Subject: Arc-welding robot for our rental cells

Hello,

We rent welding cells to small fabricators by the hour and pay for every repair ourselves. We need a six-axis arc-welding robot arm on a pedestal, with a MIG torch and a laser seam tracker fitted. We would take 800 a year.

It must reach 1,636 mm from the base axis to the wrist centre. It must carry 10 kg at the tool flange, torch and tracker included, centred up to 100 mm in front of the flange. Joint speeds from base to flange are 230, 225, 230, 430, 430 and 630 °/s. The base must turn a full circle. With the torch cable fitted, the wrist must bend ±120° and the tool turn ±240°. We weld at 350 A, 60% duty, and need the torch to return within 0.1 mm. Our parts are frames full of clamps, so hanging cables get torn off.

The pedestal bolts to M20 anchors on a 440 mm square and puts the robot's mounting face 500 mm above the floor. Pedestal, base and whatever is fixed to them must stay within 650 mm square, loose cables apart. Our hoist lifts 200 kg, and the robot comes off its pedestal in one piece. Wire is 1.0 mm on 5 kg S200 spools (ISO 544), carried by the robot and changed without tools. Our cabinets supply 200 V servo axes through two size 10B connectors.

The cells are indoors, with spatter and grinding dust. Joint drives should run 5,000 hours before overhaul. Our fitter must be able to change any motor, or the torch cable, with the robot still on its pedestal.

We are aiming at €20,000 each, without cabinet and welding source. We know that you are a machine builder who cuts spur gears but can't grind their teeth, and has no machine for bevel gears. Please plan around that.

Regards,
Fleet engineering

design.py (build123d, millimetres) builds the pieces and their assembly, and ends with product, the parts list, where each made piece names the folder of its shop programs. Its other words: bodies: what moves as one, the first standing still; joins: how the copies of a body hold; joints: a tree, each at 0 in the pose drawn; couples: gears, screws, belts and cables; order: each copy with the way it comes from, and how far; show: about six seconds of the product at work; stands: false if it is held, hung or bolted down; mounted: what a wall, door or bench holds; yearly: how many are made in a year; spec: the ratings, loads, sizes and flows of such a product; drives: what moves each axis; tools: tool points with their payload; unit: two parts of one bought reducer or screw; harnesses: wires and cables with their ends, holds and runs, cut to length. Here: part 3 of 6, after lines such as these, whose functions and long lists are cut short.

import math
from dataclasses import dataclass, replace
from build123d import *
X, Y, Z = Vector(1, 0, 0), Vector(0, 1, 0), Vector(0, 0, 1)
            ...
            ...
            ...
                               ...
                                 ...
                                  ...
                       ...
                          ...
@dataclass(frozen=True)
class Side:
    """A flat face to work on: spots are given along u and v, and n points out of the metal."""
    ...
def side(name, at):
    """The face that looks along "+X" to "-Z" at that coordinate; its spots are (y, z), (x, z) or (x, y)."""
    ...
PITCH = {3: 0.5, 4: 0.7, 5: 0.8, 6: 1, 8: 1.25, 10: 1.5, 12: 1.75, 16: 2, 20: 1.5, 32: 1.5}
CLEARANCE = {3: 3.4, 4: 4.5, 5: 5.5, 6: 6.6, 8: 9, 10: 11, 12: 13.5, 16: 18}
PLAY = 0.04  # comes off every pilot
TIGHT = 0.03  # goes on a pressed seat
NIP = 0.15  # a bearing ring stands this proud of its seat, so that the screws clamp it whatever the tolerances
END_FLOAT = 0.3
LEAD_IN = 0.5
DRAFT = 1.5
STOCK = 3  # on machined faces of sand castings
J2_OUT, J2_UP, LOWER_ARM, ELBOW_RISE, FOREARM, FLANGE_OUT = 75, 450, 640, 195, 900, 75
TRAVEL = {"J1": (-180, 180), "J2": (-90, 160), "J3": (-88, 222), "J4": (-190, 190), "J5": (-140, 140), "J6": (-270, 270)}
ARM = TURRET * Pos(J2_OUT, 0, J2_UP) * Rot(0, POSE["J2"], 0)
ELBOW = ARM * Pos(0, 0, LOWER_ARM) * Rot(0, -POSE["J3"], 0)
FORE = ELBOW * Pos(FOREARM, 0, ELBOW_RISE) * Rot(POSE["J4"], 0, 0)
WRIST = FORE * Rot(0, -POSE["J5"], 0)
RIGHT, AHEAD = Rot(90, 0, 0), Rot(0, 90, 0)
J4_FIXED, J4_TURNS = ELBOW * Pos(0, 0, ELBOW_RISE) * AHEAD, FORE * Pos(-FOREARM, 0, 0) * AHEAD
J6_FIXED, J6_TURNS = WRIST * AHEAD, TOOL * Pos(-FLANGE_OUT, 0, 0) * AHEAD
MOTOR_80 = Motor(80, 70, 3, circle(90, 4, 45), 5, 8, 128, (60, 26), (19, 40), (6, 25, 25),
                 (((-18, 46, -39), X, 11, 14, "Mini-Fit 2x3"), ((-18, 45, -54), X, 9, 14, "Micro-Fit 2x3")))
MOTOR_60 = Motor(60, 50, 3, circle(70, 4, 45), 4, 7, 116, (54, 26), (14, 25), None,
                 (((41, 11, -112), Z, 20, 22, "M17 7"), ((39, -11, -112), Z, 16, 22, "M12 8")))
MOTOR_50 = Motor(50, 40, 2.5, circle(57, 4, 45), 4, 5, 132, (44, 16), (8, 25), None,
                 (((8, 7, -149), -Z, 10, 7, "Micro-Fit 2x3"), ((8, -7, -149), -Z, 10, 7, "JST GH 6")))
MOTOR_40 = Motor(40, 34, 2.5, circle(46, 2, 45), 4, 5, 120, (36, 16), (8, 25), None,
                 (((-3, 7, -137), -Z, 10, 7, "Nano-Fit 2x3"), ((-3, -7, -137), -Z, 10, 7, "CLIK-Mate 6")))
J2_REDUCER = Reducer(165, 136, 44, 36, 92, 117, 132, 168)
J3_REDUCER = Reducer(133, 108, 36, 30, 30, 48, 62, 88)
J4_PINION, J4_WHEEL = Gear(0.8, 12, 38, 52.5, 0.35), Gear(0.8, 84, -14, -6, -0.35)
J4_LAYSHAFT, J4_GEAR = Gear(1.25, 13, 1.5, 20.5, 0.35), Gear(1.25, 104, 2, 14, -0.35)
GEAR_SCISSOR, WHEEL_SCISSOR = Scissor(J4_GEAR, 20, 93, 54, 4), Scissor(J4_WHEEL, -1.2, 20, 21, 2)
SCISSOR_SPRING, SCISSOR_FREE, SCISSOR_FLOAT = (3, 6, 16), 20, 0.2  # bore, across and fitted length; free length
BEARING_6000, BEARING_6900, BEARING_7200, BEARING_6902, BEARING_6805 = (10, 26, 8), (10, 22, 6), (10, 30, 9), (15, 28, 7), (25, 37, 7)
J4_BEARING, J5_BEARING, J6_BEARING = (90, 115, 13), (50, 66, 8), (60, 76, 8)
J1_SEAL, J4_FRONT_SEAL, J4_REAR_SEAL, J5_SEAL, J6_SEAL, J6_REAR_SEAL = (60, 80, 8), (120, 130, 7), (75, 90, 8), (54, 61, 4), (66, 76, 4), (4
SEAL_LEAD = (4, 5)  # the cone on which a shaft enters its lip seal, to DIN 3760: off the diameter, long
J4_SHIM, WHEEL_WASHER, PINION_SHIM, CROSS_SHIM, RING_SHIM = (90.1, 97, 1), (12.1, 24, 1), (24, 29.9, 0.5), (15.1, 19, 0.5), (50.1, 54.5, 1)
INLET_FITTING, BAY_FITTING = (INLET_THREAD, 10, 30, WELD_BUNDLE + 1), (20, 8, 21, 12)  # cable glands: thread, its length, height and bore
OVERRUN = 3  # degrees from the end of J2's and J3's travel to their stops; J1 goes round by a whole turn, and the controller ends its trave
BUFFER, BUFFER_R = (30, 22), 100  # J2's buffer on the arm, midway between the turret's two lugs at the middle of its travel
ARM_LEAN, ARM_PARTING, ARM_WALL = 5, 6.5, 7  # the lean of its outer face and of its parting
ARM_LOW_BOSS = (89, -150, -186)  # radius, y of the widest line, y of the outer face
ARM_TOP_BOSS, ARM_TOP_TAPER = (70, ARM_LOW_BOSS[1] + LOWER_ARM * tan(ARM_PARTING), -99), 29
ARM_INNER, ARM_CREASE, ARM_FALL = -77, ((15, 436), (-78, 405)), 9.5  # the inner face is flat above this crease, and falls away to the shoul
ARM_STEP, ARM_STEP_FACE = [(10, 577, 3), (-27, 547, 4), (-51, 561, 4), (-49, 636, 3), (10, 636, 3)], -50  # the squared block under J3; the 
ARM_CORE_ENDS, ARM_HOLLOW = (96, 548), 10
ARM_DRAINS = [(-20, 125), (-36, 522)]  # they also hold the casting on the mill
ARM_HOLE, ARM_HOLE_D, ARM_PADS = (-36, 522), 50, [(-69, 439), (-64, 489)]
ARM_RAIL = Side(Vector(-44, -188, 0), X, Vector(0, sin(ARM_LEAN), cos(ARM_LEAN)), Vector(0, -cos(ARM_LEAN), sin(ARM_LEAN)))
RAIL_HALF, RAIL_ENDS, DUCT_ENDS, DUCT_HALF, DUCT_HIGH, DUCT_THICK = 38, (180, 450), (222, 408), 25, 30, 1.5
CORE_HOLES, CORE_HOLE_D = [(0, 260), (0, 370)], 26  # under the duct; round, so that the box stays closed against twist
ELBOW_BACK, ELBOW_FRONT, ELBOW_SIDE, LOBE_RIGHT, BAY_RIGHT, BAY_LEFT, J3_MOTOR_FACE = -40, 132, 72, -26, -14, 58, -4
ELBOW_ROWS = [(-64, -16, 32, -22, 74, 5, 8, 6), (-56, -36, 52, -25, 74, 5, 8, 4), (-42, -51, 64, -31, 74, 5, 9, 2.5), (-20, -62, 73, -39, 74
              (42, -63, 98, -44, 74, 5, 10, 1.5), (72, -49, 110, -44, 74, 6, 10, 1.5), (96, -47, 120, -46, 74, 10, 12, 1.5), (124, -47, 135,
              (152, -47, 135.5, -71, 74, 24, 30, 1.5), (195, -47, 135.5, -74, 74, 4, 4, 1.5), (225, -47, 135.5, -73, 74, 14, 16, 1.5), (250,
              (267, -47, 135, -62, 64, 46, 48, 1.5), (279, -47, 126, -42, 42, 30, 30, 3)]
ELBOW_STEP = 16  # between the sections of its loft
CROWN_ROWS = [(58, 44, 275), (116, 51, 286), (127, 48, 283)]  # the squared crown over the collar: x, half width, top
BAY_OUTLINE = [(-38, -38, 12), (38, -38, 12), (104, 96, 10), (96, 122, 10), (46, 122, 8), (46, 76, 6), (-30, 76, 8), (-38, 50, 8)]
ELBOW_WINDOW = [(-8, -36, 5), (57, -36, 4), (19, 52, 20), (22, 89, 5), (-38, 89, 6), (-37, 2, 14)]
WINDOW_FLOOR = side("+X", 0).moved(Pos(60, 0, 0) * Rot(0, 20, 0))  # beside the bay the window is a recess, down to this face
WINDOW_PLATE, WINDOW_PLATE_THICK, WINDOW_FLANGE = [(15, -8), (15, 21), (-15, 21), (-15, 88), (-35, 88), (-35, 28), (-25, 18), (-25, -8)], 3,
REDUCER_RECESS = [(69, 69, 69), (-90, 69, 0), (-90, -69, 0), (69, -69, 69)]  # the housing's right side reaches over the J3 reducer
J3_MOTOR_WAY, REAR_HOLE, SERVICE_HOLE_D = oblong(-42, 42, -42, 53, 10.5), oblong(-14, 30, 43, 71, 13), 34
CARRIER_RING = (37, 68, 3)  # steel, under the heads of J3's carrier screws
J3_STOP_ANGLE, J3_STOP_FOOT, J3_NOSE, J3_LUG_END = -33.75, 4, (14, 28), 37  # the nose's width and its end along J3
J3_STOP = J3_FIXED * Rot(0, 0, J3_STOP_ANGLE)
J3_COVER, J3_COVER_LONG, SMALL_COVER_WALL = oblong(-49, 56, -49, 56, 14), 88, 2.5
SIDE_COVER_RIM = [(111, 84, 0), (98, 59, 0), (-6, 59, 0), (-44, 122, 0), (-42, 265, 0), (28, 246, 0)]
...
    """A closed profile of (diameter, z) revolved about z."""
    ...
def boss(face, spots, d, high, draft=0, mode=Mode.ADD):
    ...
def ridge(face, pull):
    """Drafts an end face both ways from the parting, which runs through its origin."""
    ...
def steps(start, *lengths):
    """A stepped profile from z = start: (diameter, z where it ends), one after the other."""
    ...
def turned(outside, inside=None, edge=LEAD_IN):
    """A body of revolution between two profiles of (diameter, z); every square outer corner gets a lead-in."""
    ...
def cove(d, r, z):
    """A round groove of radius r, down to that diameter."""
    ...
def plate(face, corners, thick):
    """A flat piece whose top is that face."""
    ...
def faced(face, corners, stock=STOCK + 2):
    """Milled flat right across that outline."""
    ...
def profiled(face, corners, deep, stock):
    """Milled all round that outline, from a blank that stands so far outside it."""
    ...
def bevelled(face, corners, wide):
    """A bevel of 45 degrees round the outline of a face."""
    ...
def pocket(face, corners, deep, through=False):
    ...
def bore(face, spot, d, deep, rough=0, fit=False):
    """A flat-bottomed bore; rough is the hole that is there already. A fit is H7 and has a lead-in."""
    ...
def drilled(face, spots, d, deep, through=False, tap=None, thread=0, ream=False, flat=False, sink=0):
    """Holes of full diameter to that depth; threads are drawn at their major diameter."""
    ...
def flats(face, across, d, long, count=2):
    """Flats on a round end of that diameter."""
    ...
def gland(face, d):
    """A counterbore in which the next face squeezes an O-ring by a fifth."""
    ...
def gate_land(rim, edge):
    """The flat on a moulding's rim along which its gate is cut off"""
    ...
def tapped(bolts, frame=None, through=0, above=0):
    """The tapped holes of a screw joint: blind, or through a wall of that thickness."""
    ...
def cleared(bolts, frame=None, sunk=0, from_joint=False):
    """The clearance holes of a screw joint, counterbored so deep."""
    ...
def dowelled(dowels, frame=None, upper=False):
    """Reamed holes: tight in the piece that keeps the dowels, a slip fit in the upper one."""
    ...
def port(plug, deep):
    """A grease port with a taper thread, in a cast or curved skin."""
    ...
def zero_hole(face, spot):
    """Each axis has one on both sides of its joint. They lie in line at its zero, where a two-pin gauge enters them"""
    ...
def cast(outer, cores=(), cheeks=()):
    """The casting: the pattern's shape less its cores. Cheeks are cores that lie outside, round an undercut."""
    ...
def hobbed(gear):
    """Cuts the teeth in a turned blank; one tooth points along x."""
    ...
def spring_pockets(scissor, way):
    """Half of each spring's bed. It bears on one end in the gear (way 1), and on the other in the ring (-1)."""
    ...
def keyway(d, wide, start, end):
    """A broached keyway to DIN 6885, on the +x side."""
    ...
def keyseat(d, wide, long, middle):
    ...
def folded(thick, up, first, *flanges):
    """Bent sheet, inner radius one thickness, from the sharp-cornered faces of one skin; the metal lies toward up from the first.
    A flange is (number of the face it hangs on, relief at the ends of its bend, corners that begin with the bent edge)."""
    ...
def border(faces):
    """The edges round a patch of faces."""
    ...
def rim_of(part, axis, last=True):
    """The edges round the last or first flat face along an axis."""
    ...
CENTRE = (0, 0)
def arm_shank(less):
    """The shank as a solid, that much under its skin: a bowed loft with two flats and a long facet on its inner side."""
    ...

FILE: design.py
def make_lower_arm():
    low_face, top_face = J2_CASE_BOLTS.face, J3_CASE_BOLTS.face
    with BuildPart() as core:
        add(arm_shank(ARM_WALL))
        pad(side("+Z", ARM_CORE_ENDS[0]), square(600), ARM_CORE_ENDS[1] - ARM_CORE_ENDS[0], mode=Mode.INTERSECT)
        boss(ARM_RAIL.raised(-20), CORE_HOLES, CORE_HOLE_D + 1, 45, 2)
        boss(side("+Y", -96), [ARM_HOLE], ARM_HOLE_D + 5, 45, 8)
    with BuildPart() as shoulder:
        r, widest, outer = ARM_LOW_BOSS
        with Locations(Pos(0, widest, 0) * RIGHT * Rot(0, 0, -90)):
            Sphere(r)
        pad(side("+Y", outer), square(3 * r), low_face.origin.Y + STOCK - outer, mode=Mode.INTERSECT)
        fillet(rim_of(shoulder, Axis.Y, last=False), 12)
    with BuildPart() as head:
        r, widest, outer = ARM_TOP_BOSS
        parting = side("-Y", 0).moved(Pos(0, widest, LOWER_ARM) * Rot(-ARM_PARTING, 0, 0))
        add(parting.place() * spin([(0, 0), (2 * r, 0), (2 * r - 0.4, 3), (2 * r - 64 * tan(ARM_TOP_TAPER), 35), (0, 35)]))
        split(bisect_by=Plane(side("-Y", outer).place()), keep=Keep.BOTTOM)
        fillet(rim_of(head, Axis.Y, last=False), 6)
        boss(parting.flipped(), [CENTRE], 2 * r, 45, 2)
        split(bisect_by=Plane(top_face.raised(STOCK).place()), keep=Keep.BOTTOM)
    with BuildPart() as arm:
        add(arm_shank(0))
        add([shoulder.part, head.part])
        boss(side("+Y", -82), ARM_PADS, 26, 7, 25)  # pads for a user's clips
        pad(side("+Y", ARM_INNER - 2), ARM_STEP, ARM_STEP_FACE + STOCK - ARM_INNER + 2, 2.5)
        boss(side("-Y", -168), [(62, -51)], 14, 14, 10)  # pad for J2's zero mark
        boss(BUFFER_BOLT.face.raised(-12), BUFFER_BOLT.spots, BUFFER[0] + 2, 12 + STOCK, 3)  # seat of the buffer
        pad(ARM_RAIL.raised(-16), oblong(-RAIL_HALF - 1, RAIL_HALF + 1, *RAIL_ENDS, 14), 18, 3)  # rail for the harness
        boss(low_face.raised(14).flipped(), [CENTRE], J2_REDUCER.barrel_d - 3, ARM_HOLLOW + 14, 8, Mode.SUBTRACT)
        boss(parting.flipped().raised(1), [CENTRE], J3_REDUCER.barrel_d - 9, 45, -2, Mode.SUBTRACT)
        cast(arm.part, [core.part])
        faced(side("+Y", ARM_STEP_FACE), oblong(-54, 12, 544, 594))
        bore(low_face.raised(14), CENTRE, 2 * ARM_LOW_BOSS[0], 14, rough=116)
        bore(top_face.raised(34), J3_SPOT, 46, 34)  # the stub of the sprue
        bore(top_face.raised(16), J3_SPOT, 2 * ARM_TOP_BOSS[0] + 3, 16, rough=92)
        for face, spot, reducer in ((low_face, CENTRE, J2_REDUCER), (top_face, J3_SPOT, J3_REDUCER)):
            bore(face, spot, reducer.barrel_d, reducer.end - reducer.seat + 2, fit=True)
        faced(ARM_RAIL, oblong(-RAIL_HALF - 2, RAIL_HALF + 2, *RAIL_ENDS), STOCK)
        drilled(side("-Y", ARM_LOW_BOSS[2] + 6), ARM_DRAINS, 6.8, 70, through=True)
        bore(BUFFER_BOLT.face.raised(4), BUFFER_BOLT.spots[0], BUFFER[0] + 3, 4)
        for bolts in (J2_CASE_BOLTS, J3_CASE_BOLTS, J3_STOP_BOLTS, BUFFER_BOLT, DUCT_BOLTS, CLIPS["arm low"][1], CLIPS["arm high"][1]):
            tapped(bolts)
        dowelled(J2_CASE_DOWELS)
        dowelled(J3_CASE_DOWELS)
        for plug in ARM_PLUGS:  # grease inlets and outlets
            drilled(plug.face.raised(2), plug.spots, 6.8, 32, tap=8, thread=14)
    return arm.part


def make_j3_stop():  # lies under four of the reducer's screws; its nose meets the lug on the elbow
    (wide, end), inner, outer, half = J3_NOSE, J3_REDUCER.barrel_d / 2 + 0.5, J3_REDUCER.flange_d / 2, 38
    tip = lambda r, way: (r * cos(half) - 2 * sin(half), way * (r * sin(half) + 2 * cos(half)), 1)
    top, high = side("-Z", end), J3_REDUCER.flange - end
    with BuildPart() as stop:
        plate(top, [tip(outer, -1), (outer / cos(half), 0, outer), tip(outer, 1), tip(inner, 1), (inner / cos(half), 0, inner), tip(inner, -1)], high)
        for way in (1, -1):
            pocket(top, oblong(34, outer + 11, *sorted((way * wide / 2, way * 48)), 10.5), high - J3_STOP_FOOT)
        pocket(top, oblong(outer - 2.5, outer + 20, -2 * wide, 2 * wide, 10.5), high - J3_STOP_FOOT)
        cleared(replace(J3_STOP_BOLTS, face=J3_STOP_BOLTS.face.raised(J3_CASE_BOLTS.grip), grip=J3_STOP_FOOT), J3_STOP)
    return stop.part


def make_arm_duct():
    strip = lambda p, q: [(p[0], DUCT_ENDS[0], p[1]), (p[0], DUCT_ENDS[1], p[1]), (q[0], DUCT_ENDS[1], q[1]), (q[0], DUCT_ENDS[0], q[1])]
    with BuildPart() as duct:
        folded(DUCT_THICK, Z, strip((-DUCT_HALF, DUCT_HIGH), (DUCT_HALF, DUCT_HIGH)),
               *[(0, 0, strip((way * DUCT_HALF, DUCT_HIGH), (way * DUCT_HALF, 0))) for way in (1, -1)],
               *[(wall, 0, strip((way * DUCT_HALF, 0), (way * (RAIL_HALF + 2), 0))) for wall, way in ((1, 1), (2, -1))])
        cleared(DUCT_BOLTS, ARM * ARM_RAIL.place())
    return duct.part


# ================================================================ elbow and J4
def even(rows, step):
    """Rows at even steps, on curves that pass through the given ones and never overshoot them."""
    spans = [math.hypot(b[0] - a[0], max(abs(v - u) for u, v in zip(a[1:5], b[1:5]))) for a, b in zip(rows, rows[1:])]
    rates = [[(v - u) / h for u, v in zip(a, b)] for a, b, h in zip(rows, rows[1:], spans)]
    slopes = [rates[0], *([2 * p * q / (p + q) if p * q > 0 else 0 for p, q in zip(a, b)] for a, b in zip(rates, rates[1:])), rates[-1]]
    out, count = [], round(sum(spans) / step)
    for i in range(count + 1):
        s, k = i * sum(spans) / count, 0
        while k < len(spans) - 1 and s > spans[k]:
            s, k = s - spans[k], k + 1
        t, h = s / spans[k], spans[k]
        out.append([(1 + 2 * t) * (1 - t) ** 2 * a + t * (1 - t) ** 2 * h * p + t * t * (3 - 2 * t) * b + t * t * (t - 1) * h * q for a, b, p, q in zip(rows[k], rows[k + 1], slopes[k], slopes[k + 1])])
    return out


def elbow_section(z, back, front, right, left, r_right, r_left, draft):
    near, far = left * tan(draft), -right * tan(draft)
    return sketch(side("+Z", z), [(front, 0, 60), (front - near, left, r_left), (back + near, left, 4), (back, 0, 60), (back + far, right, 4), (front - far, right, r_right)])


def crown_section(x, half, top):
    eaves, foot = top - half * tan(DRAFT), ELBOW_RISE + 35
    return sketch(side("+X", x), [(0, top, 30), (half, eaves, 5), (half + 10, foot, 0), (-half - 10, foot, 0), (-half, eaves, 5)])


def make_elbow_housing():
    back, front, left, parting = side("-X", ELBOW_BACK), side("+X", ELBOW_FRONT), side("+Y", ELBOW_SIDE), side("+Y", 0)
    motor_face, carrier_face, clip = J3_MOTOR_BOLTS.face, side("-Y", -J3_REDUCER.carrier), CLIPS["elbow"][1]
    with BuildPart() as gear_core:
        room = side("-X", GEAR_ROOM_END)
        for spot, d in ((J4_SPOT, J4_GEAR.tip_d - 2), (LAYSHAFT_SPOT, J4_WHEEL.tip_d + 6), (J4_MOTOR_SPOT, 30)):
            boss(room, [spot], d, GEAR_ROOM_END - ELBOW_BACK + 0.8)
        boss(side("-X", ELBOW_BACK - 0.5), [J4_SPOT], 120, 40)
        boss(room.flipped(), [J4_SPOT], J4_BEARING[1] - 7, 145)
    with BuildPart() as bay_core:
        pad(side("+X", 30), ELBOW_WINDOW, 120)
        pad(WINDOW_FLOOR.flipped(), oblong(-60, BAY_RIGHT + 1, -80, 140), 90, mode=Mode.SUBTRACT)
        pad(side("+Y", BAY_RIGHT), BAY_OUTLINE, BAY_LEFT - BAY_RIGHT)
        pad(side("+Y", BAY_RIGHT), oblong(20, 46, 76, 100), BAY_LEFT - BAY_RIGHT, mode=Mode.SUBTRACT)
        boss(side("+Y", BAY_RIGHT), [CENTRE], 104, J3_MOTOR_FACE - BAY_RIGHT + 2, mode=Mode.SUBTRACT)  # leaves the motor's pad
        pad(side("+Y", BAY_RIGHT), oblong(62, 82, 56, 94, 8), clip.face.origin.Y - BAY_RIGHT, mode=Mode.SUBTRACT)  # and the clip's
        pad(side("-X", -20), REAR_HOLE, 65)
        pad(side("+Y", BAY_LEFT - 1), square(74, 14), 45, 2)
    with BuildPart() as crown:
        loft([crown_section(*row) for row in CROWN_ROWS], ruled=True)
        ridge(side("+X", CROWN_ROWS[-1][0] - 0.1), Y)
        ridge(side("-X", CROWN_ROWS[0][0] + 0.1), Y)
    with BuildPart() as elbow:
        loft([elbow_section(*row) for row in even(ELBOW_ROWS, ELBOW_STEP)])
        ridge(side("+Z", ELBOW_ROWS[-1][0] - 0.5), Y)
        ridge(side("-Z", ELBOW_ROWS[0][0] + 0.5), Y)
        add(crown.part)
        loft([sketch(side("+Y", LOBE_RIGHT - deep), inset(REDUCER_RECESS, -deep * tan(DRAFT))) for deep in (0, 30)], mode=Mode.SUBTRACT)
        boss(parting.flipped(), [CENTRE], J3_REDUCER.barrel_d, J3_REDUCER.carrier + 2, 3)
        boss(side("-Z", -58), [(22, 0)], 22, 14, 3)  # boss under the lobe
        boss(parting, [ELBOW_BOSS], 22, ELBOW_SIDE - 4, DRAFT)
        pad(side("+Y", ELBOW_SIDE - 6), MARK_PAD, 8, 5)
        ends = [(J3_STOP_ANGLE - end + way * OVERRUN, way) for end, way in zip(TRAVEL["J3"], (1, -1))]
        lug = [Vector(r, way * (J3_NOSE[0] / 2 - 0.3)).rotate(Axis.Z, angle) for angle, way in ends for r in (56, 86)[::way]]
        pad(side("-Y", LOBE_RIGHT + 4), [(p.X, p.Y, 1) for p in lug], J3_LUG_END + LOBE_RIGHT + 4, DRAFT)  # J3's stop meets this lug
        pad(side("-Y", 16 - ELBOW_SIDE), ELBOW_PAD, ELBOW_GRIP + 16, DRAFT)
        cast(elbow.part, [gear_core.part, bay_core.part])
        faced(side("-Y", -ELBOW_SIDE), oblong(-48, 136, 122, 276), ELBOW_GRIP)  # the whole flank, which swings over the lower arm's pads
        faced(left, oblong(-66, 136, -66, 276))
        bore(carrier_face.raised(8), CENTRE, J3_REDUCER.barrel_d + 2, 8)
        bore(carrier_face, CENTRE, J3_REDUCER.pilot_d, 23, fit=True)
        pocket(left, J3_MOTOR_WAY, ELBOW_SIDE - J3_MOTOR_FACE)
        bore(motor_face, CENTRE, MOTOR_80.pilot, MOTOR_80.pilot_high + 1, fit=True)
        bore(left, clip.spots[0], SERVICE_HOLE_D, ELBOW_SIDE - BAY_LEFT + 1)
        pocket(back.raised(14), oblong(-86, 86, 65, 296, 11), 14)
        faced(front, centred(J4_SPOT, 160, 160, 0), ELBOW_GRIP)
        bore(front, J4_SPOT, COLLAR_SPIGOT, COLLAR_DEEP + 1, rough=106, fit=True)
        bore(front, J4_SPOT, 124, ELBOW_FRONT - J4_FRONT_SEAT, rough=106)
        bore(side("+X", J4_FRONT_SEAT), J4_SPOT, *J4_BEARING[1:], rough=106, fit=True)
        bore(back, J4_SPOT, J4_GEAR.tip_d + 3, GEAR_ROOM_END - ELBOW_BACK, rough=J4_GEAR.tip_d - 2)
        bore(side("-X", J4_REAR_SEAT), J4_SPOT, *J4_BEARING[1:], rough=106, fit=True)
        bore(side("-X", GEAR_ROOM_END), LAYSHAFT_SPOT, BEARING_6000[1], LAYSHAFT_SEAT + BEARING_6000[2] - GEAR_ROOM_END, fit=True)
        drilled(side("-X", LAYSHAFT_SEAT + BEARING_6000[2]), [LAYSHAFT_SPOT], 17, 1, flat=True)
        bore(motor_face, CENTRE, CARRIER_RING[1] + 0.5, J3_REDUCER.carrier + J3_MOTOR_FACE - J3_CARRIER_BOLTS.grip + CARRIER_RING[2])
        cleared(J3_CARRIER_BOLTS, from_joint=True)
        dowelled(J3_CARRIER_DOWELS)
        zero_hole(side("-X", min(row[1] for row in ELBOW_ROWS)), (-16, 0))
        zero_hole(side("-Y", -ELBOW_SIDE), (ELBOW_FRONT - 14, ELBOW_RISE))
        for bolts in (J3_MOTOR_BOLTS, J3_COVER_BOLTS, SIDE_COVER_BOLTS, GEAR_COVER_BOLTS, WINDOW_BOLTS):
            tapped(bolts)
        tapped(clip)
        dowelled(GEAR_COVER_DOWELS)
        drilled(ELBOW_FRONT_PLUG.face.raised(10), ELBOW_FRONT_PLUG.spots, 11, 10, flat=True)
        tapped(ELBOW_FRONT_PLUG)
    return elbow.part


def make_window_plate():
    edge = WINDOW_PLATE[:2]
    with BuildPart() as window_plate:
        folded(WINDOW_PLATE_THICK, WINDOW_FLOOR.n, [WINDOW_FLOOR.at(*spot) for spot in WINDOW_PLATE],
               (0, 0, [WINDOW_FLOOR.at(*spot) for spot in edge] + [WINDOW_FLOOR.at(*spot, WINDOW_FLANGE) for spot in edge[::-1]]))
        cleared(WINDOW_BOLTS)
        tapped(CLIPS["window"][1], through=WINDOW_PLATE_THICK)
    return window_plate.part


def make_carrier_ring():
    inside, outside, thick = CARRIER_RING
    with BuildPart() as ring:
        turned(steps(0, (outside, thick)), steps(0, (inside, thick)), edge=0.3)
        drilled(side("+Z", thick), J3_CARRIER_BOLTS.spots, CLEARANCE[8] - 0.5, thick, through=True)
    return ring.part


def make_j3_motor_cover():
    rim = side("+Y", ELBOW_SIDE)
    with BuildPart() as room:
        pad(rim, inset(J3_COVER, SMALL_COVER_WALL), J3_COVER_LONG - SMALL_COVER_WALL, 3)
        fillet(rim_of(room, Axis.Y), 6 - SMALL_COVER_WALL)
        boss(rim, [J3_COVER_FLUTE], 16 + 2 * SMALL_COVER_WALL, J3_COVER_LONG, -0.6, Mode.SUBTRACT)
    with BuildPart() as cover:
        pad(rim, J3_COVER, J3_COVER_LONG, 3)
        fillet(rim_of(cover, Axis.Y), 6)
        boss(rim, [J3_COVER_FLUTE], 16, J3_COVER_LONG, -0.6, Mode.SUBTRACT)
        boss(rim, J3_COVER_BOLTS.spots, 14, J3_COVER_BOLTS.grip, 3)
        gate_land(rim, J3_COVER[2][1])
        add(room.part, mode=Mode.SUBTRACT)
        note("moulded", blank=cover.part, rim=rim)
        cleared(J3_COVER_BOLTS)
    return cover.part


def side_cover_body(less):
    """The elbow's side cover as a solid, that much under its skin. Its top falls both ways from a crease."""
    rim = side("+Y", ELBOW_SIDE)
    top = rim.raised(SIDE_COVER_HIGH - less)
    front, back = (top.at(*SIDE_COVER_TOP[k][:2], -0.5) for k in (0, 3))
    crease, (near, far) = (back - front).normalized(), (-200 * tan(fall) for fall in SIDE_COVER_ROOF)
    with BuildPart() as body:
        loft([sketch(rim, inset(SIDE_COVER_RIM, less)), sketch(rim.raised(SIDE_COVER_SKIRT - less / 2), inset(SIDE_COVER_RIM, less + 0.4)), sketch(top, inset(SIDE_COVER_TOP, less))], ruled=True)
        fillet([edge for edge in body.edges() if edge.bounding_box().size.Y > 1], SIDE_COVER_CORNER - less)
        pad(Side(front - crease * 120, Y.cross(crease), Y, crease), [(200, near, 0), (0, 0, 20), (-200, far, 0), (-200, -90, 0), (200, -90, 0)], 300, mode=Mode.INTERSECT)
        fillet(border([face for face in body.faces() if face.normal_at().Y > 0.95]), 1.5 * SMALL_COVER_WALL - less)
    return body.part


def screw_wells(face, d):
    """The rooms round the side cover's screws, from that face up: two flutes and two round wells."""
    flutes, outline = [face.moved(Pos(x, 0, z) * Rot(0, -21, 0)) for x, z in SIDE_COVER_FLUTES], oblong(-d / 2, 60, -d / 2, d / 2, d / 2 - 0.5)
    flare = SIDE_COVER_HIGH * tan(1)
    return [*(loft([sketch(flute, outline), sketch(flute.raised(SIDE_COVER_HIGH), inset(outline, -flare))], mode=Mode.PRIVATE) for flute in flutes),
            *(Solid.make_cone(d / 2, d / 2 + flare, SIDE_COVER_HIGH, Plane(face.place(*spot))) for spot in SIDE_COVER_BOLTS.spots[2:])]


def make_elbow_side_cover():
    rim = side("+Y", ELBOW_SIDE)
    with BuildPart() as room:
        add(side_cover_body(SMALL_COVER_WALL))
        for well in screw_wells(rim, SIDE_COVER_WELL + 2 * SMALL_COVER_WALL):
            add(well, mode=Mode.SUBTRACT)
            fillet([edge for edge in room.edges() if (edge @ 0.5).Y > ELBOW_SIDE + 0.1 and well.distance_to(edge @ 0.5) < 0.001], SMALL_COVER_WALL / 2)
    with BuildPart() as cover:
        add(side_cover_body(0))
        add(room.part, mode=Mode.SUBTRACT)
        for well in screw_wells(rim.raised(SIDE_COVER_BOLTS.grip), SIDE_COVER_WELL):
            add(well.fillet(SMALL_COVER_WALL / 2, well.edges().group_by(Axis.Y)[0]), mode=Mode.SUBTRACT)
        note("moulded", blank=cover.part, rim=rim)
        cleared(SIDE_COVER_BOLTS)
    return cover.part


def make_j4_gear_cover():
    outer, inner = side("-X", GEAR_COVER_BACK), side("+X", ELBOW_BACK)
    with BuildPart() as cover:
        plate(inner, GEAR_COVER_OUTLINE, GEAR_COVER_THICK)
        bore(outer, J4_SPOT, J4_REAR_SEAL[0] + 2, GEAR_COVER_THICK - J4_REAR_SEAL[2] + 0.5)
        bore(inner, J4_SPOT, *J4_REAR_SEAL[1:], fit=True)
        bore(inner, LAYSHAFT_SPOT, BEARING_6900[1], BEARING_6900[2] + END_FLOAT, fit=True)
        drilled(inner.raised(-BEARING_6900[2] - END_FLOAT), [LAYSHAFT_SPOT], 17, 1, flat=True)
        bore(outer, J4_MOTOR_SPOT, 26, GEAR_COVER_THICK + 0.5)
        bore(outer, J4_MOTOR_SPOT, MOTOR_60.pilot, MOTOR_60.pilot_high + 0.5, fit=True)
        cleared(GEAR_COVER_BOLTS, sunk=GEAR_COVER_THICK - GEAR_COVER_BOLTS.grip)
        dowelled(GEAR_COVER_DOWELS, upper=True)
        tapped(J4_MOTOR_BOLTS, ELBOW)
        for bolts in (FEEDER_BRACKET_BOLTS, ELBOW_PLUGS):
            tapped(bolts, ELBOW, through=GEAR_COVER_THICK)
    return cover.part


def make_j4_collar():
    start = ELBOW_FRONT - COLLAR_DEEP
    with BuildPart() as collar:
        turned(steps(start, (COLLAR_SPIGOT + 0.14, ELBOW_FRONT), (COLLAR_D, COLLAR_FRONT - 6)) + [(COLLAR_D - 3, COLLAR_FRONT - 2), (COLLAR_D - 10, COLLAR_FRONT)],
               steps(start, (J4_FRONT_SEAL[1], SPINDLE_FACE - 1), (J4_FRONT_SEAL[0] + 3, COLLAR_FRONT)))
    return collar.part


def make_j4_spindle():
    start, flange, end = GEAR_COVER_BACK - 2, SPINDLE_FACE - SPINDLE_FLANGE, SPINDLE_FACE + 4
    with BuildPart() as spindle:
        turned([(J4_REAR_SEAL[0] - SEAL_LEAD[0], start), *steps(start + SEAL_LEAD[1], (J4_REAR_SEAL[0] - PLAY, J4_GEAR_FACE), (J4_BEARING[0], J4_FRONT_SEAT), (95, flange)),
                (J4_FRONT_SEAL[0] - 2, flange), *steps(flange + 2, (J4_FRONT_SEAL[0], SPINDLE_FACE), (SPINDLE_PILOT - PLAY, end))], steps(start, (SPINDLE_BORE, end)))
        cleared(SPINDLE_BOLTS, J4_TURNS, from_joint=True)
        dowelled(SPINDLE_DOWELS, J4_TURNS, upper=True)
        tapped(J4_GEAR_BOLTS)
    return spindle.part


SETTING_HOLE = circle(2 * GEAR_SCISSOR.r, 1, 45)  # a pin here holds the teeth in line while the layshaft goes in


def make_j4_output_gear():
    with BuildPart() as gear:
        turned(steps(J4_GEAR.start, (J4_GEAR.tip_d, J4_GEAR.end), (GEAR_SCISSOR.hub - PLAY, J4_GEAR_FACE)),
               steps(J4_GEAR.start, (91, J4_GEAR_FACE - J4_GEAR_BOLTS.grip), (J4_REAR_SEAL[0], J4_GEAR_FACE)), edge=0.3)
        cleared(J4_GEAR_BOLTS, from_joint=True)
        spring_pockets(GEAR_SCISSOR, 1)
        drilled(side("+Z", J4_GEAR.end), SETTING_HOLE, 4, J4_GEAR.end - J4_GEAR.start, through=True)
        hobbed(J4_GEAR)
    return gear.part


def make_gear_scissor():  # the bearings' shim keeps it on its hub
    start, end = J4_GEAR.end, J4_GEAR_FACE - SCISSOR_FLOAT
    with BuildPart() as ring:
        turned(steps(start, (J4_GEAR.tip_d, GEAR_SCISSOR.end), (J4_SHIM[1] + 3, end)), steps(start, (GEAR_SCISSOR.hub, end)), edge=0.3)
        spring_pockets(GEAR_SCISSOR, -1)
        drilled(side("-Z", start), SETTING_HOLE, 4, GEAR_SCISSOR.end - start, through=True)
        hobbed(replace(J4_GEAR, start=start, end=GEAR_SCISSOR.end))
    return ring.part


WHEEL_SEAT, WHEEL_HUB, WHEEL_END, WHEEL_KEY = 12, -20, WHEEL_SCISSOR.end + SCISSOR_FLOAT, (4, 14, -10)


def make_j4_layshaft():
    d, _, wide = BEARING_6900
    with BuildPart() as shaft:
        turned(steps(ELBOW_BACK - wide, (d, ELBOW_BACK), (WHEEL_SEAT - 0.8, WHEEL_HUB), (WHEEL_SEAT + TIGHT, WHEEL_END + WHEEL_WASHER[2]), (13.5, J4_LAYSHAFT.start),
                     (J4_LAYSHAFT.tip_d, J4_LAYSHAFT.end), (13, LAYSHAFT_SEAT), (BEARING_6000[0], LAYSHAFT_SEAT + BEARING_6000[2])), edge=0.3)
        keyseat(WHEEL_SEAT + TIGHT, *WHEEL_KEY)
        hobbed(J4_LAYSHAFT)
    return shaft.part


def make_j4_wheel():
    with BuildPart() as wheel:
        turned(steps(WHEEL_HUB, (24, J4_WHEEL.start), (J4_WHEEL.tip_d, J4_WHEEL.end), (WHEEL_SCISSOR.hub - PLAY, WHEEL_END)), steps(WHEEL_HUB, (WHEEL_SEAT, WHEEL_END)), edge=0.3)
        spring_pockets(WHEEL_SCISSOR, 1)
        drilled(side("+Z", J4_WHEEL.end), WHEEL_SETTING_HOLE, 4, J4_WHEEL.end - J4_WHEEL.start, through=True)
        hobbed(J4_WHEEL)
        keyway(WHEEL_SEAT, WHEEL_KEY[0], WHEEL_HUB, WHEEL_END)
    return wheel.part


def make_wheel_scissor():
    start, end = J4_WHEEL.end, WHEEL_SCISSOR.end
    with BuildPart() as ring:
        turned(steps(start, (J4_WHEEL.tip_d, end)), steps(start, (WHEEL_SCISSOR.hub, end)), edge=0.3)
        spring_pockets(WHEEL_SCISSOR, -1)
        drilled(side("-Z", start), WHEEL_SETTING_HOLE, 4, end - start, through=True)
        hobbed(replace(J4_WHEEL, start=start, end=end))
    return ring.part

def make_j4_pinion():
    start, (d, long), hub = MOTOR_60.pilot_high + 3, MOTOR_60.shaft, 2 * J4_PINION_PIN.face.origin.X
    neck, blend, shoulder = 8.1, 2.5, long + 3
    with BuildPart() as pinion:
        turned(steps(start, (hub, shoulder), (neck + 2 * blend, shoulder + blend), (neck, J4_PINION.start), (J4_PINION.tip_d, J4_PINION.end - PINION_LEAD_IN))
               + [(J4_PINION.tip_d - 2 * PINION_LEAD_IN, J4_PINION.end)], edge=0)
        cove(neck, blend, shoulder + blend)
        bore(side("-Z", start), CENTRE, d, long + 0.5 - start, fit=True)
        drilled(J4_PINION_PIN.face, J4_PINION_PIN.spots, J4_PINION_PIN.d - 0.02, hub + 2, ream=True)
        hobbed(J4_PINION)
    return pinion.part


def make_feeder_bracket():
    x, y, edge, low, high = GEAR_COVER_BACK, FEEDER_SIDES[0], -70, 108, 244
    with BuildPart() as bracket:
        folded(FEEDER_BRACKET_THICK, -Y, [(x, y, low), (x, y, high), (-220, y, high), (-220, y, 190), (-136, y, low)],
               (0, 0, [(x, y, low), (x, y, high), (x, edge, high), (x, edge, low)]))
        cleared(FEEDER_BRACKET_BOLTS)
        cleared(FEEDER_BOLTS)
        tapped(CLIPS["feeder"][1], through=FEEDER_BRACKET_THICK)
    return bracket.part


# ================================================================ forearm and wrist
def cheek_section(x, outer, half, r):
    fall = half * tan(DRAFT)
    return sketch(side("+X", x), [(half, 0, 30), (half - fall, half, half - 3.5), (outer + fall, half, r), (outer, 0, 30), (outer + fall, -half, r), (half - fall, -half, half - 3.5)])


def make_forearm():
    back, front, outer = side("-X", FORE_BACK), side("+X", CHEEK_FRONT), side("-Y", CHEEK_OUT)
    room, wall = TUBE_D - 2 * TUBE_WALL, side("+X", BAY_END - BAY_WALL)
    with BuildPart() as core:
        add(AHEAD * spin([(0, FORE_BACK - 40), *steps(FORE_BACK - 40, (SPINDLE_BORE, FORE_BACK + 18)), (room, FORE_BACK + 30), (room, BULKHEAD - 18),
                          (MOUTH_D + 8, BULKHEAD - 10), (MOUTH_D, BULKHEAD - 5), (MOUTH_D, BULKHEAD + 5), (0, BULKHEAD + 5)]))
        boss(side("+X", BULKHEAD), [(6.5, 0)], 92, 175, 5.3)  # the trough in which the conduit swings
        pad(wall, oblong(CHEEK_OUT, BAY_SIDE, -TUBE_D, TUBE_D), CHEEK_FRONT - BAY_END, mode=Mode.SUBTRACT)  # leaves the bay's side wall
        loft([sketch(wall, oblong(-78, -28, -27, 27, 12)), sketch(side("+X", TUBE_STEP + 10), oblong(-46, -16, -16, 16, 10))])  # the harness's way to the gland
    with BuildPart() as bay:
        pad(side("+X", BULKHEAD + 10), MOTOR_BAY, CHEEK_FRONT - BAY_LIP - BULKHEAD - 10)
        loft([sketch(side("+X", BULKHEAD + 10), MOTOR_BAY), sketch(side("+X", BAY_END), oblong(-84, MOTOR_BAY[1][0], -36, 36, 16))])
        pad(front.raised(-BAY_LIP), inset(BAY_MOUTH, 2), BAY_LIP + 30)
        pad(outer.raised(-20), CHEEK_WINDOW, 49)
    with BuildPart() as drain:  # a flat for the drill
        boss(side("-Y", -60), FORE_DRAINS[:1], 18, 20, 6)
        ridge(side("-Y", -76), Z)
    with BuildPart() as forearm:
        loft([cheek_section(*row) for row in CHEEK_ROWS])
        loft([sketch(side("+Z", z), inset(SCOOP, -abs(z) * tan(DRAFT))) for z in (-70, 0, 70)], ruled=True, mode=Mode.SUBTRACT)
        add(AHEAD * spin([(0, FORE_BACK - 5), *steps(FORE_BACK - 5, (J4_FRONT_SEAL[0] - 1, FORE_BACK + 12)), *steps(FORE_BACK + 16, (TUBE_D, TUBE_STEP - 9)), (TUBE_D + 2.4, TUBE_STEP), (0, TUBE_STEP)]))
        pad(outer.raised(-24), inset(CHEEK_COVER, -1), 28)
        boss(side("+Y", 48), [SIDE_PAD], 24, 13, 6)
        add(drain.part)
        for face, spot in ((side("+Z", PAD_HIGH), TOP_PAD), (side("-Z", -PAD_HIGH), UNDER_PAD)):
            boss(face.raised(-10), [spot], 24, 10, 6)
        for face in (back.raised(STOCK), front.raised(STOCK), outer.raised(STOCK), side("+Y", 60.5)):
            ridge(face, Z)
        cast(forearm.part, [core.part, bay.part])
        faced(back, square(124))
        bore(back, CENTRE, SPINDLE_PILOT, 5, rough=SPINDLE_BORE - 2, fit=True)
        faced(front, oblong(CHEEK_OUT - 2, CHEEK_IN + 2, -56, 56))
        pocket(front, BAY_MOUTH, BAY_LIP + 1, through=True)
        pocket(outer.raised(STOCK + 1), inset(CHEEK_COVER, -2), STOCK + 1)
        for bolts in (SPINDLE_BOLTS, CASE_BOLTS, replace(CHEEK_COVER_BOLTS, grip=CHEEK_COVER_THICK), CLIPS["forearm"][1]):
            tapped(bolts)
        dowelled(CASE_DOWELS)
        dowelled(SPINDLE_DOWELS)
        zero_hole(side("-Y", -J4_FRONT_SEAL[0] / 2), (FORE_BACK + 9, 0))
        drilled(side("+Y", 61), [SIDE_PAD], 5, 12, through=True, tap=6, thread=8)
        tapped(CHEEK_PLUGS, through=6, above=6)
        drilled(outer.raised(STOCK), FORE_DRAINS[:1], 6.8, 60, through=True)
        tapped(BAY_PLUG, through=9, above=STOCK)
        thread = BAY_FITTING[0]
        drilled(side("+X", BAY_END), [BAY_GLAND], thread - PITCH[thread], BAY_WALL, through=True, tap=thread, thread=BAY_WALL)
        drilled(side("+Y", CHEEK_IN + 2), CHEEK_SPOTS, 24, 4, flat=True)
        drilled(side("+Y", CHEEK_IN - 2), CHEEK_SPOTS, 3, 4)
        drilled(side("-Z", -PAD_HIGH), [UNDER_HOLE], 5, 8)
    return forearm.part


def make_cheek_gasket():
    top = CHEEK_COVER_BOLTS.face.raised(GASKET_THICK)
    with BuildPart() as gasket:
        plate(top, CHEEK_COVER, GASKET_THICK)
        pocket(top, CHEEK_WINDOW, GASKET_THICK, through=True)
        cleared(replace(CHEEK_COVER_BOLTS, grip=GASKET_THICK))
    return gasket.part


def make_cheek_cover():
    with BuildPart() as cover:
        plate(CHEEK_COVER_BOLTS.face.raised(CHEEK_COVER_BOLTS.grip), CHEEK_COVER, CHEEK_COVER_THICK)
        cleared(CHEEK_COVER_BOLTS)
    return cover.part


def make_wrist_gear_case():
    inner, outer, back = side("+Y", -CASE_IN - NIP), side("-Y", -CASE_OUT), side("-X", CHEEK_FRONT)
    with BuildPart() as case:
        pad(inner.raised(1).flipped(), CASE_OUTLINE, CASE_OUT - CASE_IN + 2)
        pad(side("-Y", -CASE_NECK_IN), oblong(CHEEK_FRONT, 0, -CASE_NECK_HALF, CASE_NECK_HALF), CASE_OUT - CASE_NECK_IN - 0.5)
        pad(back.raised(1).flipped(), oblong(CHEEK_OUT + 0.5, CHEEK_IN - 1, -53, 53, 8), CASE_FLANGE + 1)
        cast(case.part)
        faced(inner, square(2 * CASE_R + 2), 2)
        faced(outer, square(2 * CASE_R + 2), 2)
        faced(back, oblong(CHEEK_OUT, CHEEK_IN, -54, 54), 2)
        bore(outer, CENTRE, CASE_ROOM, CASE_OUT - CASE_ROOM_FLOOR, fit=True)
        gland(outer, CASE_ROOM)
        bore(inner, CENTRE, J5_BEARING[1] - 5, CASE_ROOM_FLOOR - CASE_IN + 1)
        bore(inner, CENTRE, J5_BEARING[1], J5_BEARING[2] - NIP, rough=J5_BEARING[1] - 5, fit=True)
        for spot, motor in ((J5_PINION_SPOT, MOTOR_50), (J6_PINION_SPOT, MOTOR_40)):
            drilled(back, [spot], 17, PINION_TIP - 5)
            bore(back, spot, motor.pilot, motor.pilot_high + 0.5, fit=True)
            bore(back.raised(-motor.pilot_high - 0.5), spot, BEARING_7200[1], PINION_SHOULDER + PINION_SHIM[2] - motor.pilot_high - 0.5, fit=True)
            drilled(back, [spot], GLAND_D - PITCH[GLAND_D], GLAND_ENDS[1] + 5, flat=True, tap=GLAND_D, thread=GLAND_ENDS[1] + 2)
        cleared(CASE_BOLTS, from_joint=True)
        dowelled(CASE_DOWELS, upper=True)
        for bolts in (*WRIST_MOTOR_BOLTS, CASE_COVER_BOLTS, J5_RETAINER_BOLTS):
            tapped(bolts, FORE)
        port(CASE_DRAIN, 14)
        zero_hole(side("+Z", CASE_R), (0, -CASE_IN - 5))
    return case.part


def make_wrist_gear_cover():
    top = CASE_PLUG.face.origin.Z
    with BuildPart() as cover:
        turned(steps(COVER_SPIGOT, (CASE_ROOM - PLAY, CASE_OUT), (2 * CASE_R + 10, top)))
        profiled(side("+Z", top), CASE_OUTLINE, top - CASE_OUT + 0.3, 5)
        bevelled(side("+Z", top), CASE_OUTLINE, CASE_BEVEL)
        bore(side("-Z", COVER_SPIGOT), CENTRE, BEARING_6805[1], BEARING_6805[2] + END_FLOAT, fit=True)  # steadies the J6 ring
        bore(side("-Z", COVER_SPIGOT), CENTRE, BEARING_6805[1] - 4, BEARING_6805[2] + 1.5)
        cleared(CASE_COVER_BOLTS, sunk=top - CASE_OUT - CASE_COVER_BOLTS.grip)
        tapped(CASE_PLUG, through=top - COVER_SPIGOT)
    return cover.part


def make_pinion_spacer():  # between the outer rings of the J6 pinion's two bearings, which stand back to back
    _, d, wide = BEARING_7200
    start, end = GLAND_ENDS[2] + wide, PINION_SHOULDER - wide
    with BuildPart() as spacer:
        turned(steps(start, (d - PLAY, end)), steps(start, (PINION_SHIM[0], end)), edge=0.3)
    return spacer.part


def make_pinion_gland():  # clamps outer rings, spacer and shim on the floor of their bore
    start, neck, end = GLAND_ENDS
    with BuildPart() as sleeve:
        turned(steps(start, (GLAND_D, neck), (BEARING_7200[1] - 0.2, end)), steps(start, (PINION_SHIM[0], end)), edge=0.3)
        note("thread", male=True, d=GLAND_D, pitch=PITCH[GLAND_D], start=neck, end=start)
        pocket(side("-Z", start), centred(CENTRE, GLAND_D + 8, 5, 2.2), 3)  # slot for the key
    return sleeve.part


def make_j5_retainer():
    with BuildPart() as retainer:
        turned(steps(CASE_IN - J5_SEAL[2], (84, CASE_IN)), steps(CASE_IN - J5_SEAL[2], (J5_SEAL[1], CASE_IN)), edge=0.3)
        cleared(J5_RETAINER_BOLTS)
    return retainer.part


def make_j5_hub():
    (start, end), (_, seat, wide), face = HUB_ENDS, BEARING_6902, J5_RING_BOLTS.face.origin.Z
    with BuildPart() as hub:
        turned(steps(start, (HUB_PILOT - PLAY, PLATE_OUT), (J5_SEAL[0], CASE_IN), (J5_BEARING[0], face), (HUB_PILOT - PLAY, end)),
               steps(start, (seat, PLATE_OUT + wide), (25, end - wide), (seat, end)), edge=0.3)
        tapped(J5_RING_BOLTS, through=face - PLATE_OUT)
        tapped(WRIST_BOLTS, through=face - PLATE_OUT)
        dowelled(J5_RING_DOWELS)
        dowelled(WRIST_DOWELS)
    return hub.part


def make_cross_shaft():  # its gears are pressed on hexagons
    start, end = (bolts.face.origin.Z for bolts in CROSS_SHAFT_BOLTS)
    d, _, wide = BEARING_6902
    with BuildPart() as shaft:
        turned(steps(start, (d, PLATE_OUT + wide), (18, HUB_ENDS[1] - wide), (d, end)), edge=0.3)  # the collar keeps the end screws' pull off the balls
        for bolts, long in zip(CROSS_SHAFT_BOLTS, (PLATE_OUT - start, end - HUB_ENDS[1])):
            profiled(bolts.face, hexagon(CROSS_SHAFT_FLATS + TIGHT), long, 1)
            tapped(bolts)
    return shaft.part


def make_wrist_body():
    inner, outer, front, back = side("+Y", -PLATE_IN), side("-Y", -PLATE_OUT), side("+X", RING_FRONT - NIP), side("-X", RING_BACK)
    with BuildPart() as body:
        pad(outer.raised(1).flipped(), PLATE_BACK + [(RING_BACK, -PLATE_R, 0), (RING_BACK, PLATE_R, 0)], PLATE_OUT - PLATE_IN + 2)
        pad(back.flipped(), RING_OUTLINE, RING_FRONT - RING_BACK + 1)
        pad(back, RING_OUTLINE[:3] + [(-PLATE_IN, PLATE_R, 0), (-PLATE_IN, -PLATE_R, 0)] + RING_OUTLINE[-1:], 1)
        cast(body.part)
        faced(front, square(2 * PLATE_R + 2), 2)
        pocket(outer.raised(2), oblong(-PLATE_R - 12, RING_BACK, -PLATE_R - 12, PLATE_R + 12, 11), 2)
        high = PLATE_IN + PLATE_R  # both seats of the cap are cut at one setting
        pocket(inner.raised(high), oblong(RING_BACK - 23, RING_BACK, -PLATE_R - 12, PLATE_R + 12, 11), high)
        pocket(inner.raised(2), oblong(-PLATE_R - 12, RING_BACK - 12, -PLATE_R - 12, PLATE_R + 12, 11), 2)
        bore(outer, CENTRE, 24, PLATE_OUT - PLATE_FLOOR + 1)
        bore(outer, CENTRE, HUB_PILOT, PLATE_OUT - HUB_ENDS[0] + END_FLOAT, rough=24, fit=True)
        bore(inner, CENTRE, WHEEL_ROOM, PLATE_FLOOR - PLATE_IN)
        bore(front, CENTRE, BEVEL_ROOM, RING_FRONT - SEAL_SEAT - 3)
        bore(front, CENTRE, J6_BEARING[1], J6_BEARING[2] - NIP, rough=BEVEL_ROOM, fit=True)
        cleared(WRIST_BOLTS, WRIST)
        dowelled(WRIST_DOWELS, WRIST, upper=True)
        port(WRIST_DRAIN, 13)
        zero_hole(side("+Z", PLATE_R), (0, 5 - PLATE_OUT))
        zero_hole(side("-Z", -PLATE_R), (RING_FRONT - 6, 0))
        drilled(front, CAP_DOWELS.spots, CAP_DOWELS.d - 0.02, RING_FRONT - RING_BACK + 1, through=True, ream=True)
        for bolts in (LID_BOLTS, CAP_BOLTS, EDGE_BOLTS, J6_RETAINER_BOLTS):
            tapped(bolts, WRIST)
    return body.part


def make_wrist_cap():
    """One angle closes the bevel room on both faces of the wrist body, and carries the rear seal."""
    inner, under, back, top = side("+X", RING_BACK), side("-Y", -PLATE_IN), side("-X", CAP_BACK), LID_THICK - PLATE_IN
    (deep, half), end, seal_front = SEAL_BOSS, RING_BACK + 1, SEAL_SEAT + J6_REAR_SEAL[2]
    with BuildPart() as seat:
        boss(back.raised(2).flipped(), [CENTRE], 2 * deep + 1, seal_front - CAP_BACK + 2)
        pad(under, oblong(0, end, -half, half), deep, mode=Mode.INTERSECT)
    with BuildPart() as cap:
        pad(under.raised(1).flipped(), PLATE_BACK + [(end, -PLATE_R, 0), (end, PLATE_R, 0)], LID_THICK + 1)
        pad(back.flipped(), [(CAP_HALF, -CAP_HALF, CAP_CORNER), (CAP_HALF, CAP_HALF, CAP_CORNER), (top, CAP_HALF, 0), (top, -CAP_HALF, 0)], end - CAP_BACK)
        toe, crest = CAP_BACK - CAP_BLEND, top + CAP_BLEND
        pad(side("+Z", -CAP_HALF), [(toe, top, 0), (CAP_BACK, top, CAP_BLEND), (CAP_BACK, crest, 0), (end, crest, 0), (end, -PLATE_IN, 0), (toe, -PLATE_IN, 0)], 2 * CAP_HALF)
        add(seat.part)
        cast(cap.part)
        faced(inner, oblong(-deep, CAP_HALF, -PLATE_R, PLATE_R), 2)
        faced(side("-Y", -deep), oblong(CAP_BACK - 3, seal_front + 1, -half - 1, half + 1), 2)
        pocket(under.raised(2), oblong(-PLATE_R - 8, CAP_BACK - 3, -PLATE_R - 8, PLATE_R + 8, 6.5), 2)
        for way in (1, -1):
            pocket(side("-Y", -deep), oblong(0, end + 8, *sorted((way * (half - 1), way * (PLATE_R + 8))), 6.5), deep - PLATE_IN)
        bore(inner, CENTRE, BEVEL_ROOM, RING_BACK - seal_front)
        bore(side("+X", seal_front), CENTRE, *J6_REAR_SEAL[1:], fit=True)
        bore(side("+X", SEAL_SEAT), CENTRE, J6_REAR_SEAL[0] + 1, 1)
        bore(side("+X", SEAL_SEAT - 1), CENTRE, CAP_MOUTH, SEAL_SEAT - 1 - toe)
        pocket(side("+X", SEAL_SEAT - 1), centred(CENTRE, SWIVEL_FORK[0] + 3, SWIVEL_FORK[1] + END_FLOAT, 2.2), 4)
        cleared(LID_BOLTS, from_joint=True)
        cleared(CAP_BOLTS, sunk=RING_BACK - CAP_BOLTS.grip - toe, from_joint=True)
        dowelled(CAP_DOWELS, upper=True)
        tapped(NIPPLE, through=13, above=2)
    return cap.part


def make_j6_retainer():
    with BuildPart() as retainer:
        turned(steps(RING_FRONT, (96, RETAINER_FRONT)), steps(RING_FRONT, (70, RETAINER_FRONT - J6_SEAL[2]), (J6_SEAL[1], RETAINER_FRONT)))
        cleared(J6_RETAINER_BOLTS)
    return retainer.part


def make_tool_flange():
    with BuildPart() as flange:
        turned(steps(BEVEL_SEAT, (J6_BEARING[0], RING_FRONT), (J6_SEAL[0] - PLAY, FLANGE_OUT - 2.2)) + [(J6_SEAL[0] - 2.4, FLANGE_OUT)], steps(BEVEL_SEAT, (WRIST_BORE, FLANGE_OUT)), edge=0.3)
        cleared(BEVEL_BOLTS, sunk=FLANGE_OUT - BEVEL_SEAT + NIP - BEVEL_BOLTS.grip)
        tapped(ADAPTER_BOLTS, J6_TURNS)
        drilled(ADAPTER_DOWEL.seen(J6_TURNS), ADAPTER_DOWEL.spots, ADAPTER_DOWEL.d + 0.03, ADAPTER_DOWEL.grip + 2, ream=True)  # the ceramic dowel is bonded in
    return flange.part


# ================================================================ torch and tracker bracket
def make_adapter_cup():
    top = side("+Z", LAMINATE)
    with BuildPart() as cup:
        turned(steps(-ADAPTER_SKIRT, (J6_SEAL[0] + 2 * LAMINATE - PLAY, LAMINATE)), steps(-ADAPTER_SKIRT, (J6_SEAL[0], 0), (WRIST_BORE, LAMINATE)), edge=0.3)
        cleared(replace(ADAPTER_BOLTS, grip=LAMINATE))
        drilled(top, ADAPTER_DOWEL.spots, ADAPTER_DOWEL.d + 0.1, LAMINATE, through=True)
    return cup.part


def make_torch_adapter():
    web = side("+Z", LAMINATE + ADAPTER_WEB)
    with BuildPart() as adapter:
        turned(steps(-ADAPTER_SKIRT, (MOUNT_D, ADAPTER_THICK - MOUNT_PILOT[1] - END_FLOAT), (MOUNT_PILOT[0] - PLAY, ADAPTER_THICK)),
               steps(-ADAPTER_SKIRT, (J6_SEAL[0] + 2 * LAMINATE, LAMINATE), (WRIST_BORE, web.origin.Z), (ADAPTER_RECESS, ADAPTER_THICK)))
        drilled(web, ADAPTER_BOLTS.spots, CLEARANCE[6], ADAPTER_WEB, through=True)  # the laminate keeps the screws 1 mm clear of these
        drilled(web, ADAPTER_DOWEL.spots, ADAPTER_DOWEL.d + 0.03, ADAPTER_WEB + 1, through=True, ream=True)
        tapped(MOUNT_BOLTS)
        dowelled(MOUNT_DOWEL)
        zero_hole(side("+X", MOUNT_D / 2), (0, 3))
    return adapter.part


def adapter_ring(inside, outside, thick):
    with BuildPart() as ring:
        turned(steps(0, (outside, thick)), steps(0, (inside, thick)), edge=0)
        cleared(replace(ADAPTER_BOLTS, grip=thick))
    return ring.part


def make_insulating_ring():
    return adapter_ring(WRIST_BORE, ADAPTER_RECESS - 0.2, LAMINATE)


def make_pressure_ring():
    return adapter_ring(*PRESSURE_RING)


def make_boot():
    with BuildPart() as boot:
        skin = [(BOOT_SEAT + 4, BAND_ENDS[0]), (BOOT_SEAT + 4, 62), (BOOT_SEAT + 1, 70), (77, 77), (74, 80), (74, BOOT_END)]
        bead = [(BOOT_SEAT + 4, 57), (BOOT_SEAT + 6, 58.5), (BOOT_SEAT + 6, 60.5)]
        turned(skin[:1] + bead + skin[1:], [(d - 4.5, z) for d, z in skin[:-2]] + [(65, 84), (65, BOOT_END)], edge=0)
    return boot.part


def make_union_nut():
    start, grip, end = NUT_ENDS
    d, pitch = MOUNT_THREAD
    with BuildPart() as nut:
        turned([(NUT_D - 6, start), (NUT_D, start + 4), (NUT_D, grip - 3), (NUT_D - 5, grip), (39, grip), (38, end - 8), (34, end)],
               steps(start, (d, MOUNT_NOSE + 3), (d - pitch, SLEEVE_COLLAR), (SLEEVE_D + 0.2, end)), edge=0)
        note("thread", male=False, d=d, pitch=pitch, start=start, end=MOUNT_NOSE + 3)
        for k in range(NUT_FLUTES):
            pocket(side("+X", NUT_D / 2).moved(Rot(0, 0, 360 * k / NUT_FLUTES)), oblong(-4, 4, start + 9, grip - 7, 3.2), 2)
    return nut.part


def gas_groove(d, start):
    """The steps of a pin in a bore of that size, up to the end of its O-ring's groove."""
    return (d - PLAY, start), (d - GAS_GROOVE[0], start + GAS_GROOVE[1])


def make_neck_sleeve():
    start, (d, pitch), (wide, floor, key_end), skin = SLEEVE_START, SLEEVE_THREAD, NECK_KEY, SLEEVE_D - 1
    with BuildPart() as sleeve:
        turned([(SLEEVE_SPIGOT - 1, start), *steps(start + LEAD_IN, *gas_groove(SLEEVE_SPIGOT, SPIGOT_GROOVE), (SLEEVE_SPIGOT - PLAY, MOUNT_NOSE), (d, SLEEVE_COLLAR - 3), (d - 3, SLEEVE_COLLAR),
                                                   (skin, SLEEVE_GROOVE), (skin - 1, SLEEVE_GROOVE + 2), (skin, SLEEVE_END - 1)), (skin - 2, SLEEVE_END)],
               steps(start, (SWAN_D - 2 * SWAN_WALL, SWAN_START), (SWAN_D + 0.1, SLEEVE_END)), edge=0)
        note("thread", male=True, d=d, pitch=pitch, start=MOUNT_NOSE, end=SLEEVE_COLLAR - 3)
        flats(side("+Z", SLEEVE_END), 24, skin, 15)
        for name, way in (("+X", 1), ("-X", -1)):  # two opposed keyways clock the neck
            pocket(side(name, way * SLEEVE_SPIGOT / 2), oblong(-wide / 2, wide / 2, start - 4, key_end + 3, 2.2), SLEEVE_SPIGOT / 2 - floor + 0.2)
    return sleeve.part


def make_neck_collar():  # goes on behind the union nut once the neck is soldered
    d, pitch = SLEEVE_THREAD
    with BuildPart() as collar:
        turned(steps(MOUNT_NOSE, (33, SLEEVE_COLLAR)), steps(MOUNT_NOSE, (d, SLEEVE_COLLAR)), edge=0)
        note("thread", male=False, d=d, pitch=pitch, start=MOUNT_NOSE, end=SLEEVE_COLLAR + pitch)
        flats(side("-Z", MOUNT_NOSE), 30, 33, 6)
    return collar.part


def swan_tube(inside, outside, start, end):
    """A tube along the neck, from a height in the sleeve's frame to one in the nozzle's."""
    with BuildPart() as tube:
        with BuildLine(Plane.XZ):
            straight = Line((0, start), (0, SWAN_START + SWAN_STRAIGHT))
            bend = JernArc(straight @ 1, straight % 1, SWAN_R, -SWAN_ANGLE)
            Line(bend @ 1, bend @ 1 + (bend % 1) * (SWAN_TAIL + end))
        with BuildSketch(Plane.XY.offset(start)):
            Circle(outside / 2)
            Circle(inside / 2, mode=Mode.SUBTRACT)
        sweep()
    return tube.part


def make_torch_neck():
    return swan_tube(SWAN_D - 2 * SWAN_WALL, SWAN_D, SWAN_START + 0.5, -0.5)

def make_neck_core():  # carries the current and takes the tip's heat back; its bend keeps it from turning in the neck
    with BuildPart() as core:
        add(swan_tube(CORE_D - 2 * CORE_WALL, CORE_D, CORE_START, CORE_END))
        boss(side("+Z", CORE_START), [CENTRE], CORE_THREAD[0], CORE_TAP, mode=Mode.SUBTRACT)
    return core.part
